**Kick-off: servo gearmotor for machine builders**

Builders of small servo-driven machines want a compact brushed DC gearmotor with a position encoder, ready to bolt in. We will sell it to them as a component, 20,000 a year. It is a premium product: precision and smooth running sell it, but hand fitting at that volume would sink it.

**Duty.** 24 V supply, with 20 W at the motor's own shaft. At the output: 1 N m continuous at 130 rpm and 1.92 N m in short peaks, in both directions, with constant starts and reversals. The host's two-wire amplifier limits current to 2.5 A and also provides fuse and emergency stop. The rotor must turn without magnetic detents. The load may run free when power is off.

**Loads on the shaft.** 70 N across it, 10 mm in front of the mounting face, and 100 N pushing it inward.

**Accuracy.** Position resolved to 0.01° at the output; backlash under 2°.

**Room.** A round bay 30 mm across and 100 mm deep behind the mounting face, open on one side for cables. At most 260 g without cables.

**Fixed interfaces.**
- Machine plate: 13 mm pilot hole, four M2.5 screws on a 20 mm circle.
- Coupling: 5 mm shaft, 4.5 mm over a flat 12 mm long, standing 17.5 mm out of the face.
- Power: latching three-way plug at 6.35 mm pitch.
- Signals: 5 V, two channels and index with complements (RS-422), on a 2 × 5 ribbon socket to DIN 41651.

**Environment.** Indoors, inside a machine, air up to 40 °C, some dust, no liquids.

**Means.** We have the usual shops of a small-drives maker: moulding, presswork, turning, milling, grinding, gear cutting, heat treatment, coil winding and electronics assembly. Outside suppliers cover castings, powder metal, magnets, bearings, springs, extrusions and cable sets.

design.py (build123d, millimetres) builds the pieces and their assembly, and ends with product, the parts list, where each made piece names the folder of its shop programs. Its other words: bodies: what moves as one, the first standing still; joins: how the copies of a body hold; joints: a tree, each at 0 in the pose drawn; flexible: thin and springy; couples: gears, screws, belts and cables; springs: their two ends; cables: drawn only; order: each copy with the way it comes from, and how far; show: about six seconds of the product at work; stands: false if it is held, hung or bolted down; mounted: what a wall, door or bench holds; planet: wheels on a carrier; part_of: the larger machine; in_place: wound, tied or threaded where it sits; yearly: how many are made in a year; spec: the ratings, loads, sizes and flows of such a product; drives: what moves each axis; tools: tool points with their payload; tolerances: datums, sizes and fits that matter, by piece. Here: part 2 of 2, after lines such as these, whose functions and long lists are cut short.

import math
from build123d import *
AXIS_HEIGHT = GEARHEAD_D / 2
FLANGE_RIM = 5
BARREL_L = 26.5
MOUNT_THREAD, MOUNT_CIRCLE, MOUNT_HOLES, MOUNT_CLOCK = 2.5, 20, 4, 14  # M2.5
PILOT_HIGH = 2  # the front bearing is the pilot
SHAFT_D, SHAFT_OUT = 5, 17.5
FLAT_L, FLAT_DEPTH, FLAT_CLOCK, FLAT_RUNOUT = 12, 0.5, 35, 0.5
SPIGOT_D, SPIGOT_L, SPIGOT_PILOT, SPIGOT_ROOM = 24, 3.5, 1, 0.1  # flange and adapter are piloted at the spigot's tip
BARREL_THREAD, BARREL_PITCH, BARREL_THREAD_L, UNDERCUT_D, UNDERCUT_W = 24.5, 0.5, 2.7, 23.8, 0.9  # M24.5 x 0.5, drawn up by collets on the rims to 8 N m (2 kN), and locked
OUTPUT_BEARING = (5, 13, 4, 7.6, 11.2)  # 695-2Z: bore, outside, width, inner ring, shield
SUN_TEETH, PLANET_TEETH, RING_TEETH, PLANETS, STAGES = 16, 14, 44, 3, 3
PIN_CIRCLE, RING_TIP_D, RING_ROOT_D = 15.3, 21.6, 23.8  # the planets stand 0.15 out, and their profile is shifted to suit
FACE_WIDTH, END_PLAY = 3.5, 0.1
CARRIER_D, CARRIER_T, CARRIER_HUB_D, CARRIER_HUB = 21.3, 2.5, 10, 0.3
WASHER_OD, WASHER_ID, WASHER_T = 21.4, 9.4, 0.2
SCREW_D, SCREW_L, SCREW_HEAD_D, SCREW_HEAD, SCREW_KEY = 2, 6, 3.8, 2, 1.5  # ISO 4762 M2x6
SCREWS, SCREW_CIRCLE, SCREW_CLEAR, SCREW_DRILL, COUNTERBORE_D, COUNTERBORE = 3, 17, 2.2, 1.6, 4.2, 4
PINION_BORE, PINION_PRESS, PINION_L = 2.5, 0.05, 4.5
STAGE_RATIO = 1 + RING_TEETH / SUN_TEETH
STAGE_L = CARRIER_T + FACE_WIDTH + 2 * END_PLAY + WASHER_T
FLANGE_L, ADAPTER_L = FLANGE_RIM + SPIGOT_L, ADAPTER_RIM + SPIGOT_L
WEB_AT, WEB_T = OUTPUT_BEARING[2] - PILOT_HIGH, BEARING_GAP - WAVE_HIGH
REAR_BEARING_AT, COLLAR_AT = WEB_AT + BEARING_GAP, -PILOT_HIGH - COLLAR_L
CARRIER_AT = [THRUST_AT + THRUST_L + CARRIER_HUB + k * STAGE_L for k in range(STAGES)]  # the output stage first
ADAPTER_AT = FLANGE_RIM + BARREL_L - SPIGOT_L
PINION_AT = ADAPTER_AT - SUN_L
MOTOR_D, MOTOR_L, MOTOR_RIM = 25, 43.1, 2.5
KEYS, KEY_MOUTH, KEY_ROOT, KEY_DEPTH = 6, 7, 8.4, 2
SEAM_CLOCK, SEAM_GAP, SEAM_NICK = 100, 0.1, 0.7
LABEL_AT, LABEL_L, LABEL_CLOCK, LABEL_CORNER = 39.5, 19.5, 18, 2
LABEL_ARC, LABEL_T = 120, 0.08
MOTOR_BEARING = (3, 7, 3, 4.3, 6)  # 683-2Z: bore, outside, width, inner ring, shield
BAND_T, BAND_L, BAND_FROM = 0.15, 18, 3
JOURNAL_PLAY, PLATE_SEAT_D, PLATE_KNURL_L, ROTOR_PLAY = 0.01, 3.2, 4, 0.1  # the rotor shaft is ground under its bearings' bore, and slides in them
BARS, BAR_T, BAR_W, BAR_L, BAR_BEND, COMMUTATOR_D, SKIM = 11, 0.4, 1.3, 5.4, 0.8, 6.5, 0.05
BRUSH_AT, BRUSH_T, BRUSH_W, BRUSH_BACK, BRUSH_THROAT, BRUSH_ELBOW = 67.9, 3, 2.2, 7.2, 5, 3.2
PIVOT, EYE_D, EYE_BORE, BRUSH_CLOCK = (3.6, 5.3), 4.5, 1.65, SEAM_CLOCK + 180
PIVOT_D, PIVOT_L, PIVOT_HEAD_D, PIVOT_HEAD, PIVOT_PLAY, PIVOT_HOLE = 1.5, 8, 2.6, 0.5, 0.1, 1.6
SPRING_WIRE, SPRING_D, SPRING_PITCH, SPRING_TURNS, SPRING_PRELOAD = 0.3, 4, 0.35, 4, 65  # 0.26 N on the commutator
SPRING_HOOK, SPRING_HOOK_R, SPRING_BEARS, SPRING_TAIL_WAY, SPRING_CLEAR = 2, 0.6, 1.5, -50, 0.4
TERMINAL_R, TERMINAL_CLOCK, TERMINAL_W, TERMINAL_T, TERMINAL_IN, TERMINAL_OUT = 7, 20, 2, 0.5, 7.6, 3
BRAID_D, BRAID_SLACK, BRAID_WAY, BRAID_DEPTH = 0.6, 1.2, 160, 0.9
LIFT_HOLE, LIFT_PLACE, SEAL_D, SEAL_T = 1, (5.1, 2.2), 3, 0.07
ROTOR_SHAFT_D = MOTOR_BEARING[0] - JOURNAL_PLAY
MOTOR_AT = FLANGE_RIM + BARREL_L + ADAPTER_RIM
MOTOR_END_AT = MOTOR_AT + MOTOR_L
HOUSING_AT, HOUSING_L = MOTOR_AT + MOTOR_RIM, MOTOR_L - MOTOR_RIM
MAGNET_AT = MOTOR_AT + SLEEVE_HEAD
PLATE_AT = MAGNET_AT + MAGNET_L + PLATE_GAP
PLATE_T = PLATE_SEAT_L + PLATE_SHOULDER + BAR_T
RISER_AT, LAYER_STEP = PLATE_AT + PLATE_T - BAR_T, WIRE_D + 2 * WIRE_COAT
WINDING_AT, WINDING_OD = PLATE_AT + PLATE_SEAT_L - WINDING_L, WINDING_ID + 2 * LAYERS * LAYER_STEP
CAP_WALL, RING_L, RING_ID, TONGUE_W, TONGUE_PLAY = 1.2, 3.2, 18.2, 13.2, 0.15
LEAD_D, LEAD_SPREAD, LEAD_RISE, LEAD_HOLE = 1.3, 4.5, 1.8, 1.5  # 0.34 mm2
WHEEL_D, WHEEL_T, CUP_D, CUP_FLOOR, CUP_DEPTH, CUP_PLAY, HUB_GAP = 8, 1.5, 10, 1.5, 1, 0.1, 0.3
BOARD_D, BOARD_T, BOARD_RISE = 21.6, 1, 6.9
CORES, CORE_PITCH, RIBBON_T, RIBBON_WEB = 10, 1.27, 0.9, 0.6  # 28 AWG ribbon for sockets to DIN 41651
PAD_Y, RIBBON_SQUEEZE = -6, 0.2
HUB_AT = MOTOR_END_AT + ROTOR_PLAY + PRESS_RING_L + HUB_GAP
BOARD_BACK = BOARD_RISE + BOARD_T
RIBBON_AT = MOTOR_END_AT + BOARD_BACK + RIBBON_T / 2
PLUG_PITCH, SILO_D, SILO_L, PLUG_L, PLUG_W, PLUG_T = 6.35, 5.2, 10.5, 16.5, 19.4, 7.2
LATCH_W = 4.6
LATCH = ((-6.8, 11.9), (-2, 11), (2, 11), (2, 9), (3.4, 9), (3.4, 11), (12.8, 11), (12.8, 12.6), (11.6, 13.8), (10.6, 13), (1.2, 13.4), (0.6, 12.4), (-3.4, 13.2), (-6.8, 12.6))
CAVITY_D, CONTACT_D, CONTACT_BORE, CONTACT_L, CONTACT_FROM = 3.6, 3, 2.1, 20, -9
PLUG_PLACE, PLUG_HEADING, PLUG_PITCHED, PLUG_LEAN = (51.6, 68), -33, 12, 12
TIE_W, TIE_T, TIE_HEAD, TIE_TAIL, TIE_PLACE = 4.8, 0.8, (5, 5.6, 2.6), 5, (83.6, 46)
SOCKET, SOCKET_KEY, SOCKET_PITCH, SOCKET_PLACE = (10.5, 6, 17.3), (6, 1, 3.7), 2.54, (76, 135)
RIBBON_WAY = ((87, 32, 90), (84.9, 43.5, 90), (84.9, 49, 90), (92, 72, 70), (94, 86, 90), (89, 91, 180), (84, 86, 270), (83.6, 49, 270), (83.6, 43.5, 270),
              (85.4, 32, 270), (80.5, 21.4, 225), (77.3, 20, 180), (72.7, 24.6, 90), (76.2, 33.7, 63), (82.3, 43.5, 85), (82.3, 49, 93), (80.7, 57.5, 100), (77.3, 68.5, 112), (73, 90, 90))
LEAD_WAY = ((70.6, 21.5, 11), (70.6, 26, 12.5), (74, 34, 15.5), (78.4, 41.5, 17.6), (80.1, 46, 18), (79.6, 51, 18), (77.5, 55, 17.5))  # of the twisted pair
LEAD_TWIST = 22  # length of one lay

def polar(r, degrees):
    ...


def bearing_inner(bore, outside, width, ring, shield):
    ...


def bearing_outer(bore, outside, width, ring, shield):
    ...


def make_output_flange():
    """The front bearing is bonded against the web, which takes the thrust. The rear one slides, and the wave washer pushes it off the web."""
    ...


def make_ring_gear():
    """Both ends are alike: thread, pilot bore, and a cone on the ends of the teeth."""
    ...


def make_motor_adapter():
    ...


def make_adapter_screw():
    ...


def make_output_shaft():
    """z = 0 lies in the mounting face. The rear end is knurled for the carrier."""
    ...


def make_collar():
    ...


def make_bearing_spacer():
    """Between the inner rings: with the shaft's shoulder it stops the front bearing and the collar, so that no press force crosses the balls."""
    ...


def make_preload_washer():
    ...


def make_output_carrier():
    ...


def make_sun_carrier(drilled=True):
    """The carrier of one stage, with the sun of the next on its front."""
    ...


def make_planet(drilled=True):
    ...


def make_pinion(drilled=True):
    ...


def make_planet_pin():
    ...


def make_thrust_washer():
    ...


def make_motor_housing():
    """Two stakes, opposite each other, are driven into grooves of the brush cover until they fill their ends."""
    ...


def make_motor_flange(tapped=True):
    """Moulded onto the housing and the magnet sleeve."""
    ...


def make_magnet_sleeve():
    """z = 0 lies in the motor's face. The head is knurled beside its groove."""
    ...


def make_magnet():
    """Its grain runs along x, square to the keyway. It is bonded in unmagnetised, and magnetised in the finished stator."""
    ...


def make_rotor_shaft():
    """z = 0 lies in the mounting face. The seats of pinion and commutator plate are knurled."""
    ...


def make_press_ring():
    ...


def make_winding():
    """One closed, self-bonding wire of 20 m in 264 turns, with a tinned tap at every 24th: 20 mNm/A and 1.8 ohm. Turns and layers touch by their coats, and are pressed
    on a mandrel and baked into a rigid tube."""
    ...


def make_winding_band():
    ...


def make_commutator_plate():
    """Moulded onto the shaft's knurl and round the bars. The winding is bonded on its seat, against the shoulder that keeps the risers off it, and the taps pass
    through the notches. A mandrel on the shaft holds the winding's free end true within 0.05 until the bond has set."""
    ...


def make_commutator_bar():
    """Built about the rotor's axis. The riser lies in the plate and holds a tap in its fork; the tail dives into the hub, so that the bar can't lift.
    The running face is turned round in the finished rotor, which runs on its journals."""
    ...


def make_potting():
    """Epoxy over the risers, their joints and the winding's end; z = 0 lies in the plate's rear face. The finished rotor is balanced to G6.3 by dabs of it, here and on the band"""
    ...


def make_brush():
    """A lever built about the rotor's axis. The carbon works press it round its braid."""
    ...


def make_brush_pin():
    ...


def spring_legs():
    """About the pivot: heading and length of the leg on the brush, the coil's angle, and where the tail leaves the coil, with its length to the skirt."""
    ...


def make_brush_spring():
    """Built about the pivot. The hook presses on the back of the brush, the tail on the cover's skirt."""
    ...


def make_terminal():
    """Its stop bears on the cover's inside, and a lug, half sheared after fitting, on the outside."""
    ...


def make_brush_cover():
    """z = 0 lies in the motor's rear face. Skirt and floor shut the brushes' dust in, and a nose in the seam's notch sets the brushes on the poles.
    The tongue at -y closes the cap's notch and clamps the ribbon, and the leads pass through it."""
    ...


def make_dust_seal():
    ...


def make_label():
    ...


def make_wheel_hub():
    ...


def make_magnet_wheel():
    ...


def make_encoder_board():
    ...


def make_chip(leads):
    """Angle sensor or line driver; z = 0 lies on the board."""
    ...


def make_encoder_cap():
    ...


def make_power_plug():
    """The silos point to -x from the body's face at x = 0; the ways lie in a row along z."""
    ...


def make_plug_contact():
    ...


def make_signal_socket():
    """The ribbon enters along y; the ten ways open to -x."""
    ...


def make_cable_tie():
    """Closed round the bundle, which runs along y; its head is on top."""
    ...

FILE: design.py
# Places

AXIS = Location(Plane((0, 0, AXIS_HEIGHT), x_dir=(0, 0, 1), z_dir=(1, 0, 0)))
PIN_PLACES = [polar(PIN_CIRCLE / 2, 360 * k / PLANETS) for k in range(PLANETS)]
SCREW_CLOCK = SEAM_CLOCK + 180 / KEYS
SPRING_AT = BRUSH_AT + BRUSH_T + SPRING_CLEAR
BRUSH_CLOCKS, TERMINAL_CLOCKS = (BRUSH_CLOCK, BRUSH_CLOCK - 180), (TERMINAL_CLOCK, TERMINAL_CLOCK + 180)
PLUG_TURN = Rot(Z=PLUG_HEADING) * Rot(Y=-PLUG_PITCHED) * Rot(X=-PLUG_LEAN)
PLUG = Pos(*PLUG_PLACE, -min((PLUG_TURN * Pos(x, LATCH_W / 2, -z)).position.Z for x, z in LATCH)) * PLUG_TURN


def at(station, clock=0, off=(0, 0)):
    return AXIS * Pos(0, 0, station) * Rot(Z=clock) * Pos(*off)


def point(place):
    return [round(v, 3) for v in place.position]


def planet_place(stage, k):
    """Each planet is turned as if it had rolled round the ring to its pin."""
    return at(CARRIER_AT[stage] + CARRIER_T + END_PLAY, off=PIN_PLACES[k]) * Rot(Z=360 * k / PLANETS * (1 - RING_TEETH / PLANET_TEETH))


if __name__ == "__main__":
    output_inner, output_outer = bearing_inner(*OUTPUT_BEARING), bearing_outer(*OUTPUT_BEARING)
    motor_inner, motor_outer = bearing_inner(*MOTOR_BEARING), bearing_outer(*MOTOR_BEARING)
    sun_carrier, planet, planet_pin, washer, screw = make_sun_carrier(), make_planet(), make_planet_pin(), make_thrust_washer(), make_adapter_screw()
    press_ring, bar, brush, brush_pin, spring = make_press_ring(), make_commutator_bar(), make_brush(), make_brush_pin(), make_brush_spring()
    terminal, seal, contact = make_terminal(), make_dust_seal(), make_plug_contact()
    assembly = Compound(children=[
        at(0, MOUNT_CLOCK) * make_output_flange(),  # Output flange-1
        at(FLANGE_RIM) * make_ring_gear(),  # Ring gear-1
        at(ADAPTER_AT, SCREW_CLOCK) * make_motor_adapter(),  # Motor adapter-1
        *[at(ADAPTER_AT + COUNTERBORE, SCREW_CLOCK + 360 * k / SCREWS, (SCREW_CIRCLE / 2, 0)) * Rot(X=180) * screw for k in range(SCREWS)],  # Adapter screw
        at(0, FLAT_CLOCK) * make_output_shaft(),  # Output shaft-1
        at(COLLAR_AT) * make_collar(),  # Collar-1
        *[at(station) * output_outer for station in (-PILOT_HIGH, REAR_BEARING_AT)],  # Output bearing outer ring
        *[at(station) * output_inner for station in (-PILOT_HIGH, REAR_BEARING_AT)],  # Output bearing inner ring
        at(WEB_AT) * make_bearing_spacer(),  # Bearing spacer-1
        at(WEB_AT + WEB_T) * make_preload_washer(),  # Preload washer-1
        at(CARRIER_AT[0]) * make_output_carrier(),  # Output carrier-1
        *[at(station) * sun_carrier for station in CARRIER_AT[1:]],  # Sun carrier
        *[at(station, off=off) * planet_pin for station in CARRIER_AT for off in PIN_PLACES],  # Planet pin
        *[planet_place(stage, k) * planet for stage in range(STAGES) for k in range(PLANETS)],  # Planet
        *[at(station + STAGE_L - WASHER_T) * washer for station in CARRIER_AT],  # Thrust washer
        at(PINION_AT) * make_pinion(),  # Pinion-1
        at(HOUSING_AT, SEAM_CLOCK) * make_motor_housing(),  # Motor housing-1
        at(MOTOR_AT, SEAM_CLOCK) * make_motor_flange(),  # Motor flange-1
        at(MOTOR_AT, SEAM_CLOCK) * make_magnet_sleeve(),  # Magnet sleeve-1
        at(MAGNET_AT, SEAM_CLOCK) * make_magnet(),  # Magnet-1
        *[at(station) * motor_outer for station in (MOTOR_AT, MOTOR_END_AT - MOTOR_BEARING[2])],  # Motor bearing outer ring
        *[at(station) * motor_inner for station in (MOTOR_AT, MOTOR_END_AT - MOTOR_BEARING[2])],  # Motor bearing inner ring
        at(0) * make_rotor_shaft(),  # Rotor shaft-1
        at(MOTOR_AT) * Rot(X=180) * press_ring,  # Press ring-1
        at(MOTOR_END_AT + ROTOR_PLAY) * press_ring,  # Press ring-2
        at(WINDING_AT) * make_winding(),  # Winding-1
        at(WINDING_AT + BAND_FROM) * make_winding_band(),  # Winding band-1
        at(PLATE_AT) * make_commutator_plate(),  # Commutator plate-1
        *[at(RISER_AT, 360 * k / BARS) * bar for k in range(BARS)],  # Commutator bar
        at(PLATE_AT + PLATE_T) * make_potting(),  # Potting-1
        at(MOTOR_END_AT) * make_brush_cover(),  # Brush cover-1
        *[at(BRUSH_AT, clock) * brush for clock in BRUSH_CLOCKS],  # Brush
        *[at(BRUSH_AT - PIVOT_PLAY, clock, PIVOT) * brush_pin for clock in BRUSH_CLOCKS],  # Brush pin
        *[at(SPRING_AT, clock, PIVOT) * spring for clock in BRUSH_CLOCKS],  # Brush spring
        *[at(MOTOR_END_AT, clock, (TERMINAL_R, TERMINAL_T / 2)) * Rot(X=90) * terminal for clock in TERMINAL_CLOCKS],  # Terminal
        *[at(MOTOR_END_AT, clock, LIFT_PLACE) * seal for clock in BRUSH_CLOCKS],  # Dust seal
        at(LABEL_AT, LABEL_CLOCK - LABEL_ARC / 2) * make_label(),  # Label-1
        at(HUB_AT) * make_wheel_hub(),  # Wheel hub-1
        at(HUB_AT + CUP_FLOOR) * make_magnet_wheel(),  # Magnet wheel-1
        at(MOTOR_END_AT + BOARD_BACK) * Rot(Y=180) * make_encoder_board(),  # Encoder board-1
        at(MOTOR_END_AT + BOARD_RISE) * Rot(Y=180) * make_chip(14),  # Angle sensor-1
        at(MOTOR_END_AT + BOARD_BACK) * make_chip(16),  # Line driver-1
        at(MOTOR_END_AT) * make_encoder_cap(),  # Encoder cap-1
        PLUG * make_power_plug(),  # Power plug-1
        *[PLUG * Pos(CONTACT_FROM, 0, way * PLUG_PITCH) * Rot(Y=90) * contact for way in (-1, 1)],  # Plug contact
        Pos(*SOCKET_PLACE) * make_signal_socket(),  # Signal socket-1
        Pos(*TIE_PLACE, AXIS_HEIGHT) * make_cable_tie(),  # Cable tie-1
    ])


def copies(name, count, first=1):
    return [f"{name}-{k}" for k in range(first, first + count)]


def made(folder, material, finish, **more):
    return {"folder": folder, "material": material, "finish": finish, **more}


def hinge(name, on, place, **more):
    return {"name": name, "type": "hinge", "on": on, "moves": name, "at": point(place), "axis": [1, 0, 0], **more}


def put(names, way, travel):
    """Brought along the axis, from the front (-1) or the rear (1)."""
    return {"put": names if isinstance(names, list) else [names], "from": [way, 0, 0], "travel": travel}


def barrel_thread(male, start, end):
    return {"male": male, "d": BARREL_THREAD, "pitch": BARREL_PITCH, "from": [0, 0, start], "to": [0, 0, end]}


def bearing(kind, k):
    return [f"{kind} bearing outer ring-{k}", f"{kind} bearing inner ring-{k}"]


def way(place, direction=None):
    return ["frame", [round(v, 3) for v in place], *([[round(v, 3) for v in direction]] if direction else [])]


def ribbon_core(k):
    """From its pad on the board to its way in the socket. Core 1, the red one, is the lowest; the webs lie at the half numbers."""
    off = (k - (CORES - 1) / 2) * CORE_PITCH
    return [*[way((RIBBON_AT, y, AXIS_HEIGHT + off), (0, 1, 0)) for y in (-PAD_Y, MOTOR_D / 2 + 1)],
            *[way((x, y, AXIS_HEIGHT + off), (*polar(1, heading), 0)) for x, y, heading in RIBBON_WAY],
            way((SOCKET_PLACE[0] - SOCKET[0] / 4, SOCKET_PLACE[1], SOCKET[2] / 2 + off), (0, 1, 0))]


def power_lead(side):
    """From its terminal through the cover's tongue and along the twisted pair to its contact."""
    x, pair, bend = MOTOR_END_AT + LEAD_RISE, Spline(*LEAD_WAY), 3.3 * LEAD_D
    steps = round(6 * pair.length / LEAD_TWIST)
    twisted = []
    for t in (k / steps for k in range(steps + 1)):
        across = (pair % t).cross(Vector(0, 0, 1)).normalized()
        up, aside = polar(side * LEAD_D / 2, 360 * t * pair.length / LEAD_TWIST)
        twisted.append(way(pair @ t + across.cross(pair % t) * up + across * aside))
    inward, z = (PLUG_TURN * Pos(-1, 0, 0)).position, AXIS_HEIGHT + side * LEAD_SPREAD
    terminal = at(x, TERMINAL_CLOCKS[side < 0], (TERMINAL_R, -side * TERMINAL_T / 2))
    return [way(terminal.position, (0, 1, 0)), *[way((x, y, z), (0, 1, 0)) for y in (RING_ID / 2 - 1, MOTOR_D / 2 - 1)],
            way((x - bend, MOTOR_D / 2 - 1 + bend, LEAD_WAY[0][2] + side * LEAD_SPREAD / 2), (-1, 0.3, -0.4 * side)), *twisted,
            *[way((PLUG * Pos(x, 0, side * PLUG_PITCH)).position, inward) for x in (PLUG_L, CONTACT_FROM + CONTACT_L)]]


def braid(k):
    """From the eye of a brush in a slack bow to the inner end of its terminal."""
    brush = at(BRUSH_AT + BRUSH_T / 2, BRUSH_CLOCKS[k], Vector(PIVOT) + polar(EYE_D / 2, BRAID_WAY))
    terminal = at(MOTOR_END_AT - TERMINAL_IN + 1, TERMINAL_CLOCKS[k], (TERMINAL_R, -TERMINAL_T / 2))
    return [[f"brush {k + 1}", point(brush)], way((brush.position + terminal.position) / 2 - (BRAID_SLACK, 0, 0)), way(terminal.position)]


CARRIERS = ["output", "second carrier", "first carrier"]
CARRIER_COPIES = ["Output carrier-1", "Sun carrier-1", "Sun carrier-2"]
SUNS = list(zip(["second carrier", "first carrier", "rotor"], ["Sun carrier-1", "Sun carrier-2", "Pinion-1"]))
PINS = [copies("Planet pin", PLANETS, 1 + PLANETS * stage) for stage in range(STAGES)]
GEARS = [copies("Planet", PLANETS, 1 + PLANETS * stage) for stage in range(STAGES)]
BAR_COPIES = copies("Commutator bar", BARS)
TORQUE_CONSTANT, RATED_TORQUE, CURRENT_LIMIT, EFFICIENCY, INPUT_RPM = 0.02, 0.0304, 2.5, 0.73, 8000  # N m/A, N m, A, of the gearing, its input limit
RADIAL_LOAD, RADIAL_LOAD_AT, AXIAL_LOAD = 70, 10, 100  # N, mm before the face, N
RATIO = STAGE_RATIO**STAGES
PEAK_TORQUE = round(TORQUE_CONSTANT * CURRENT_LIMIT * RATIO * EFFICIENCY, 2)

product = {
    "name": "Servo gearmotor 25 mm",
    "yearly": 20000,
    "part_of": "servo-driven machine",
    "stands": False,
    "mounted": ["Output flange-1"],
    "pieces": {
        "Output flange": made("output_flange", "aluminium 6061-T6", "aluminium", threads=[barrel_thread(True, FLANGE_RIM + UNDERCUT_W, FLANGE_L - SPIGOT_PILOT)]),
        "Ring gear": made("ring_gear", "alloy steel 42CrMo4", "blackened steel", threads=[barrel_thread(False, 0, BARREL_THREAD_L), barrel_thread(False, BARREL_L, BARREL_L - BARREL_THREAD_L)]),
        "Motor adapter": made("motor_adapter", "aluminium 6061-T6", "aluminium", threads=[barrel_thread(True, SPIGOT_PILOT, SPIGOT_L - UNDERCUT_W)]),
        "Adapter screw": {"bought": f"ISO4762 M{SCREW_D}x{SCREW_L}"},
        "Output shaft": made("output_shaft", "stainless steel 420", "stainless steel"),
        "Collar": made("collar", "stainless steel 303", "stainless steel"),
        "Output bearing outer ring": {"bought": "BEARING 695"},
        "Output bearing inner ring": {"bought": "BEARING 695"},
        "Bearing spacer": made("bearing_spacer", "free-cutting steel 11SMnPb30", "steel"),
        "Preload washer": {"bought": "wave spring washer for a 13 mm bore, 12.6 x 10 x 0.2, free height 1.1, 15 N at 0.8", "material": "spring steel", "finish": "bright steel", "grams": 0.072, "flexible": True},
        "Output carrier": made("output_carrier", "alloy steel 42CrMo4", "steel"),
        "Sun carrier": made("sun_carrier", "sintered steel", "steel"),  # diffusion-alloyed FD-0405 at 7.2 g/cm3, which yields at 450 MPa
        "Planet pin": {"bought": "hardened pin 3.01 x 6, 0 to -0.002, oversize bearing roller to DIN 5402", "material": "hardened steel, 60 HRC", "finish": "ground steel", "grams": 0.33},
        "Planet": made("planet", "sintered steel", "steel"),
        "Thrust washer": made("thrust_washer", "spring steel", "steel"),
        "Pinion": made("pinion", "sintered steel", "steel"),
        "Motor housing": made("motor_housing", "galvanised steel DX51D", "zinc steel", set=True),
        "Motor flange": made("motor_flange", "PPS-GF40", "black plastic"),
        "Magnet sleeve": made("magnet_sleeve", "free-cutting steel 11SMnPb30", "steel"),
        "Magnet": {"bought": "ring magnet 16.4 x 6 x 20 with a keyway, magnetised across, neodymium N42SH, 150 C", "material": "neodymium magnet", "finish": "nickel", "grams": 27},
        "Motor bearing outer ring": {"bought": "BEARING 683"},
        "Motor bearing inner ring": {"bought": "BEARING 683"},
        "Rotor shaft": made("rotor_shaft", "stainless steel 420", "stainless steel"),
        "Press ring": made("press_ring", "stainless steel 303", "stainless steel"),
        "Winding": made("winding", "copper", "copper"),
        "Winding band": {"bought": "glass-fibre banding tape 18 x 0.15, class F", "material": "glass fibre", "finish": "#d8c878 plastic", "grams": 0.3},
        "Commutator plate": made("commutator_plate", "PPS-GF40", "black plastic"),
        "Commutator bar": made("commutator_bar", "copper", "copper"),
        "Potting": {"bought": "epoxy resin, class F", "material": "epoxy", "finish": "dark grey plastic", "grams": 0.3},  # bought liquid, and drawn as it sets
        "Brush cover": made("brush_cover", "PPS-GF40", "black plastic"),
        "Brush": {"bought": "motor carbon brush, lever 3 x 2.2, copper-graphite with 50% copper, with pressed-in braid, 3 A", "material": "copper-graphite", "finish": "#6b4a3a plastic", "grams": 0.35},
        "Brush pin": made("brush_pin", "stainless steel 304", "stainless steel"),
        "Brush spring": made("brush_spring", "stainless spring steel 301", "stainless steel", flexible=True),
        "Terminal": made("terminal", "brass C260", "tin", set=True),
        "Dust seal": {"bought": "self-adhesive polyimide dot 3 x 0.07, 200 C", "material": "polyimide film", "finish": "#c07818 plastic", "grams": 0.001, "flexible": True},
        "Label": {"bought": "self-adhesive polyester label 26 x 19.5", "material": "PET", "finish": "#f2ece0 plastic", "grams": 0.05, "flexible": True},
        "Wheel hub": made("wheel_hub", "brass C360", "brass"),
        "Magnet wheel": {"bought": "disc magnet 8 x 1.5, magnetised across, neodymium N42SH, 150 C", "material": "neodymium magnet", "finish": "nickel", "grams": 0.57},
        "Encoder board": made("encoder_board", "FR4", "green plastic"),
        "Angle sensor": {"bought": "magnetic angle sensor, 512 pulses and index, 5 V, TSSOP-14", "material": "epoxy", "finish": "black plastic", "grams": 0.06},
        "Line driver": {"bought": "RS-422 line driver, four channels, 5 V, TSSOP-16", "material": "epoxy", "finish": "black plastic", "grams": 0.06},
        "Encoder cap": made("encoder_cap", "PBT-GF30", "black plastic"),
        "Power plug": {"bought": "latching plug, 3 ways at 6.35 mm, Universal MATE-N-LOK, 600 V 15 A", "material": "nylon", "finish": "#e6e2d6 plastic", "grams": 3},
        "Plug contact": {"bought": "crimp socket contact 2.1 mm, tinned brass, 15 A", "material": "brass", "finish": "tin", "grams": 0.4},
        "Signal socket": {"bought": "IDC ribbon socket 2 x 5, 2.54 mm, DIN 41651, keyed", "material": "PBT", "finish": "grey plastic", "grams": 1.5},
        "Cable tie": {"bought": "cable tie 4.8 x 200, nylon, 220 N", "material": "pa66", "finish": "#d01818 plastic", "grams": 0.4, "flexible": True},
    },
    "tolerances": {
        "Output shaft": {"features": [{"at": [SHAFT_D / 2, 0, WEB_AT], "size": [0, 0.006]}]},  # k5, widened down to the nominal size, for bearings and collar
        "Sun carrier": {"features": [{"at": [x, y, CARRIER_T / 2], "size": [-0.001, 0.005]} for x, y in PIN_PLACES]},  # keeps the tightest press under the sinter's yield
        "Rotor shaft": {"features": [*[{"at": [ROTOR_SHAFT_D / 2, 0, station], "size": "h5"} for station in (MOTOR_AT, MOTOR_END_AT)],
                                     {"at": [(PINION_BORE + PINION_PRESS) / 2, 0, PINION_AT + PINION_L / 2], "size": [0, 0.04]}]},  # over the knurl
    },
    "bodies": {
        "frame": [],
        "output": ["Output shaft-1", "Collar-1", "Bearing spacer-1", "Output carrier-1", *copies("Output bearing inner ring", 2), *PINS[0]],
        "second carrier": ["Sun carrier-1", *PINS[1]],
        "first carrier": ["Sun carrier-2", *PINS[2]],
        "rotor": ["Rotor shaft-1", "Pinion-1", "Winding-1", "Winding band-1", "Commutator plate-1", "Potting-1", "Wheel hub-1", "Magnet wheel-1",
                  *BAR_COPIES, *copies("Press ring", 2), *copies("Motor bearing inner ring", 2)],
        **{gear.lower(): [gear] for stage in GEARS for gear in stage},
        "brush 1": ["Brush-1"],
        "brush 2": ["Brush-2"],
    },
    "joins": [
        *[[piece, "Ring gear-1", "glue"] for piece in ("Output flange-1", "Motor adapter-1")],  # thread lock; it lets go when heated, to change the motor
        *[[name, "Motor flange-1", "glue"] for name in copies("Adapter screw", SCREWS)],  # thread lock
        ["Output bearing outer ring-1", "Output flange-1", "glue"],
        *[[piece, "Output shaft-1", "press"] for piece in ("Collar-1", "Output carrier-1", *copies("Output bearing inner ring", 2))],  # the journal is ground to k5
        *[[pin, carrier, "press"] for pins, carrier in zip(PINS, CARRIER_COPIES) for pin in pins],
        ["Motor flange-1", "Motor housing-1", "overmould"],
        ["Motor flange-1", "Magnet sleeve-1", "overmould"],
        ["Magnet-1", "Magnet sleeve-1", "glue"],
        ["Motor bearing outer ring-1", "Magnet sleeve-1", "glue"],
        ["Motor bearing outer ring-2", "Brush cover-1", "glue"],
        *[[piece, "Rotor shaft-1", "press"] for piece in ("Pinion-1", "Wheel hub-1", *copies("Press ring", 2))],
        ["Commutator plate-1", "Rotor shaft-1", "overmould"],  # the shaft slides in its bearings, between the press rings
        *[[piece, "Winding-1", "glue"] for piece in ("Commutator plate-1", "Winding band-1", "Potting-1")],
        ["Potting-1", "Commutator plate-1", "glue"],
        *[["Commutator plate-1", name, "overmould"] for name in BAR_COPIES],
        *[[name, "Winding-1", "solder"] for name in BAR_COPIES],
        ["Motor housing-1", "Brush cover-1", "stake"],
        ["Brush cover-1", "Motor housing-1", "glue"],  # fills the skirt's play, against creep and dust
        *[[name, "Brush cover-1", "glue"] for name in copies("Brush pin", 2) + copies("Dust seal", 2)],
        *[[name, "Brush cover-1", "stake"] for name in copies("Terminal", 2)],
        ["Label-1", "Motor housing-1", "glue"],
        ["Magnet wheel-1", "Wheel hub-1", "glue"],
        ["Encoder board-1", "Brush cover-1", "glue"],
        *[[name, "Encoder board-1", "solder"] for name in ("Angle sensor-1", "Line driver-1")],
        ["Encoder cap-1", "Brush cover-1", "glue"],  # also fills the notch beside tongue and ribbon, against dust
        *[[name, "Power plug-1", "press"] for name in copies("Plug contact", 2)],  # they latch by their own lances
    ],
    "joints": [
        *[hinge(name, "frame", at(station)) for name, station in zip(CARRIERS, (PILOT_HIGH, *CARRIER_AT[1:]))],
        hinge("rotor", "frame", at(MOTOR_AT)),
        *[hinge(gear.lower(), CARRIERS[stage], planet_place(stage, k)) for stage in range(STAGES) for k, gear in enumerate(GEARS[stage])],
        *[hinge(f"brush {k}", "frame", at(BRUSH_AT, clock, PIVOT), range=[0, 10]) for k, clock in enumerate(BRUSH_CLOCKS, 1)],  # new brushes; worn ones swing 15 degrees further in
    ],
    "couples": [
        *[{"follows": gear.lower(), "drive": CARRIERS[stage], "ratio": -RING_TEETH / PLANET_TEETH, "between": [gear, "Ring gear-1"], "planet": True} for stage in range(STAGES) for gear in GEARS[stage]],
        *[{"follows": joint, "drive": CARRIERS[stage], "ratio": STAGE_RATIO, "between": [sun, GEARS[stage][0]], "planet": True} for stage, (joint, sun) in enumerate(SUNS)],
    ],
    "springs": [{"copy": f"Brush spring-{k}", "from": ["frame", point(at(SPRING_AT + SPRING_PITCH * spring_legs()[2] / 360, clock, Vector(PIVOT) + spring_legs()[3] + polar(spring_legs()[4], SPRING_TAIL_WAY)))],
                 "to": [f"brush {k}", point(at(SPRING_AT - SPRING_HOOK, clock, (BRUSH_BACK + SPRING_WIRE / 2, SPRING_BEARS)))]} for k, clock in enumerate(BRUSH_CLOCKS, 1)],
    "drives": [{"joint": "output", "by": ["Magnet-1", "Winding-1"], "rated": round(RATED_TORQUE * RATIO * EFFICIENCY, 2),
                "peak": PEAK_TORQUE, "speed": round(6 * INPUT_RPM / RATIO), "brake": False}],
    "tools": [{"on": "Output shaft-1", "at": point(at(-RADIAL_LOAD_AT)), "payload_kg": RADIAL_LOAD // 10}],  # the load across the shaft
    # Rail 24 V, 1.5 A, limited to 2.5 A by the host's servo amplifier, whose stop circuit cuts it: plug ways 1 and 3, red and black lead (0.34 mm2),
    #   terminals, braids, brushes, commutator, winding.
    # Rail 5 V, 0.1 A, from the host's encoder input: ribbon core 2, ground on 3, to the board. Cores 5 to 10 bring back /A, A, /B, B, /I, I (RS-422); 1 and 4 are spare.
    # The unit has no brake, fan or button of its own.
    "cables": [
        {"d": LEAD_D, "finish": "#d01818 plastic", "through": power_lead(-1)},
        {"d": LEAD_D, "finish": "black plastic", "through": power_lead(1)},
        *[{"d": BRAID_D, "finish": "copper", "through": braid(k)} for k in range(2)],
        *[{"d": RIBBON_T, "finish": "#a4a49c plastic" if k else "#a03030 plastic", "through": ribbon_core(k)} for k in range(CORES)],
        *[{"d": RIBBON_WEB, "finish": "#a4a49c plastic", "through": ribbon_core(k + 0.5)} for k in range(CORES - 1)],
    ],
    "order": [  # commutator plate and motor flange are not pushed on but injected round what stands in their moulds
        {"group": "rotor", "steps": [
            {"put": ["Rotor shaft-1"]}, *[put(name, 1, 18) for name in BAR_COPIES], put("Commutator plate-1", -1, 45), put("Winding-1", -1, 45),
            {"put": ["Potting-1"], "in_place": "poured"}, {"put": ["Winding band-1"], "in_place": "wound"}]},  # then the commutator is skimmed and the rotor balanced
        {"group": "brush gear", "steps": [
            {"put": ["Brush cover-1"]}, put(bearing("Motor", 2), 1, 12), put(copies("Terminal", 2), -1, 12), put(copies("Brush spring", 2), -1, 6),
            put(copies("Brush", 2), -1, 6), put(copies("Brush pin", 2), -1, 10)]},
        {"group": "motor", "steps": [
            {"put": ["Motor housing-1"]}, put("Magnet sleeve-1", -1, 32), put("Motor flange-1", -1, 8), put("Magnet-1", 1, 40), put(bearing("Motor", 1), -1, 6),
            put("@rotor", 1, 55), put("@brush gear", 1, 16), put(copies("Dust seal", 2), 1, 10), put("Press ring-1", -1, 10), put("Press ring-2", 1, 9),
            put("Wheel hub-1", 1, 9), put("Pinion-1", -1, 6),  # each with the shaft's other end on an anvil, so that no bearing takes the force
            put("Motor adapter-1", -1, 10), put(copies("Adapter screw", SCREWS), -1, 14)]},
        *[{"group": name, "steps": [{"put": [carrier]}, put(pins, 1, 7)]} for name, carrier, pins in zip(CARRIERS[1:], CARRIER_COPIES[1:], PINS[1:])],
        {"group": "output", "steps": [
            {"put": ["Output shaft-1"]}, put("Output carrier-1", 1, 5), put(PINS[0], 1, 7),
            put(bearing("Output", 2), -1, 27), put("Bearing spacer-1", -1, 23)]},  # bearings and collar are pressed by their inner rings, with the shaft's rear end on an anvil
        {"group": "encoder", "steps": [{"put": ["Encoder board-1"]}, put("Angle sensor-1", -1, 3), put("Line driver-1", 1, 3)]},
        {"group": "plug", "steps": [{"put": ["Power plug-1"]}, {"put": copies("Plug contact", 2), "from": point(PLUG_TURN * Pos(1, 0, 0)), "travel": 28}]},
        {"put": ["Output flange-1"]}, put("Preload washer-1", 1, 7), put("@output", 1, 28),
        put(bearing("Output", 1), -1, 21), put("Collar-1", -1, 17), put("Ring gear-1", 1, 12),  # the washer holds the web against the front bearing while its bond sets
        put(GEARS[0], 1, 21), put("Thrust washer-1", 1, 17), put("@second carrier", 1, 21),
        put(GEARS[1], 1, 14), put("Thrust washer-2", 1, 11), put("@first carrier", 1, 14),
        put(GEARS[2], 1, 8), put("Thrust washer-3", 1, 5), put("@motor", 1, 8),
        put("Magnet wheel-1", 1, 7), put("@encoder", 1, 4), put("Encoder cap-1", 1, 10),
        {"put": ["Label-1"], "from": [0, math.sin(math.radians(LABEL_ARC / 2 - LABEL_CLOCK)), math.cos(math.radians(LABEL_ARC / 2 - LABEL_CLOCK))], "travel": 15},
        {"put": ["@plug"], "from": [0, 0, 1], "travel": 30}, {"put": ["Signal socket-1"], "from": [0, 0, 1], "travel": 30}, {"put": ["Cable tie-1"], "in_place": "tied"},
    ],
    "show": [{"move": {"output": 360}, "seconds": 2.5, "steady": True}, {"move": {"output": 180}, "seconds": 1.5}, {"move": {"output": 270}, "seconds": 1}, {"move": {"output": 0}, "seconds": 2}],
    # The mass is an estimate: 115 g of motor, about 105 of gearhead and 10 of encoder.
    "spec": {"grams": 230, "volts": 24, "watts": 20, "mates": [["Output flange-1", f"PCD {MOUNT_CIRCLE}"]],
             "loads": [{"joint": "output", "newton_metres": PEAK_TORQUE}, {"on": "Output shaft-1", "newtons": RADIAL_LOAD, "way": [0, 0, -1], "at": point(at(-RADIAL_LOAD_AT))},
                       {"on": "Output shaft-1", "newtons": AXIAL_LOAD, "way": [1, 0, 0], "at": point(at(-SHAFT_OUT))}]},
}
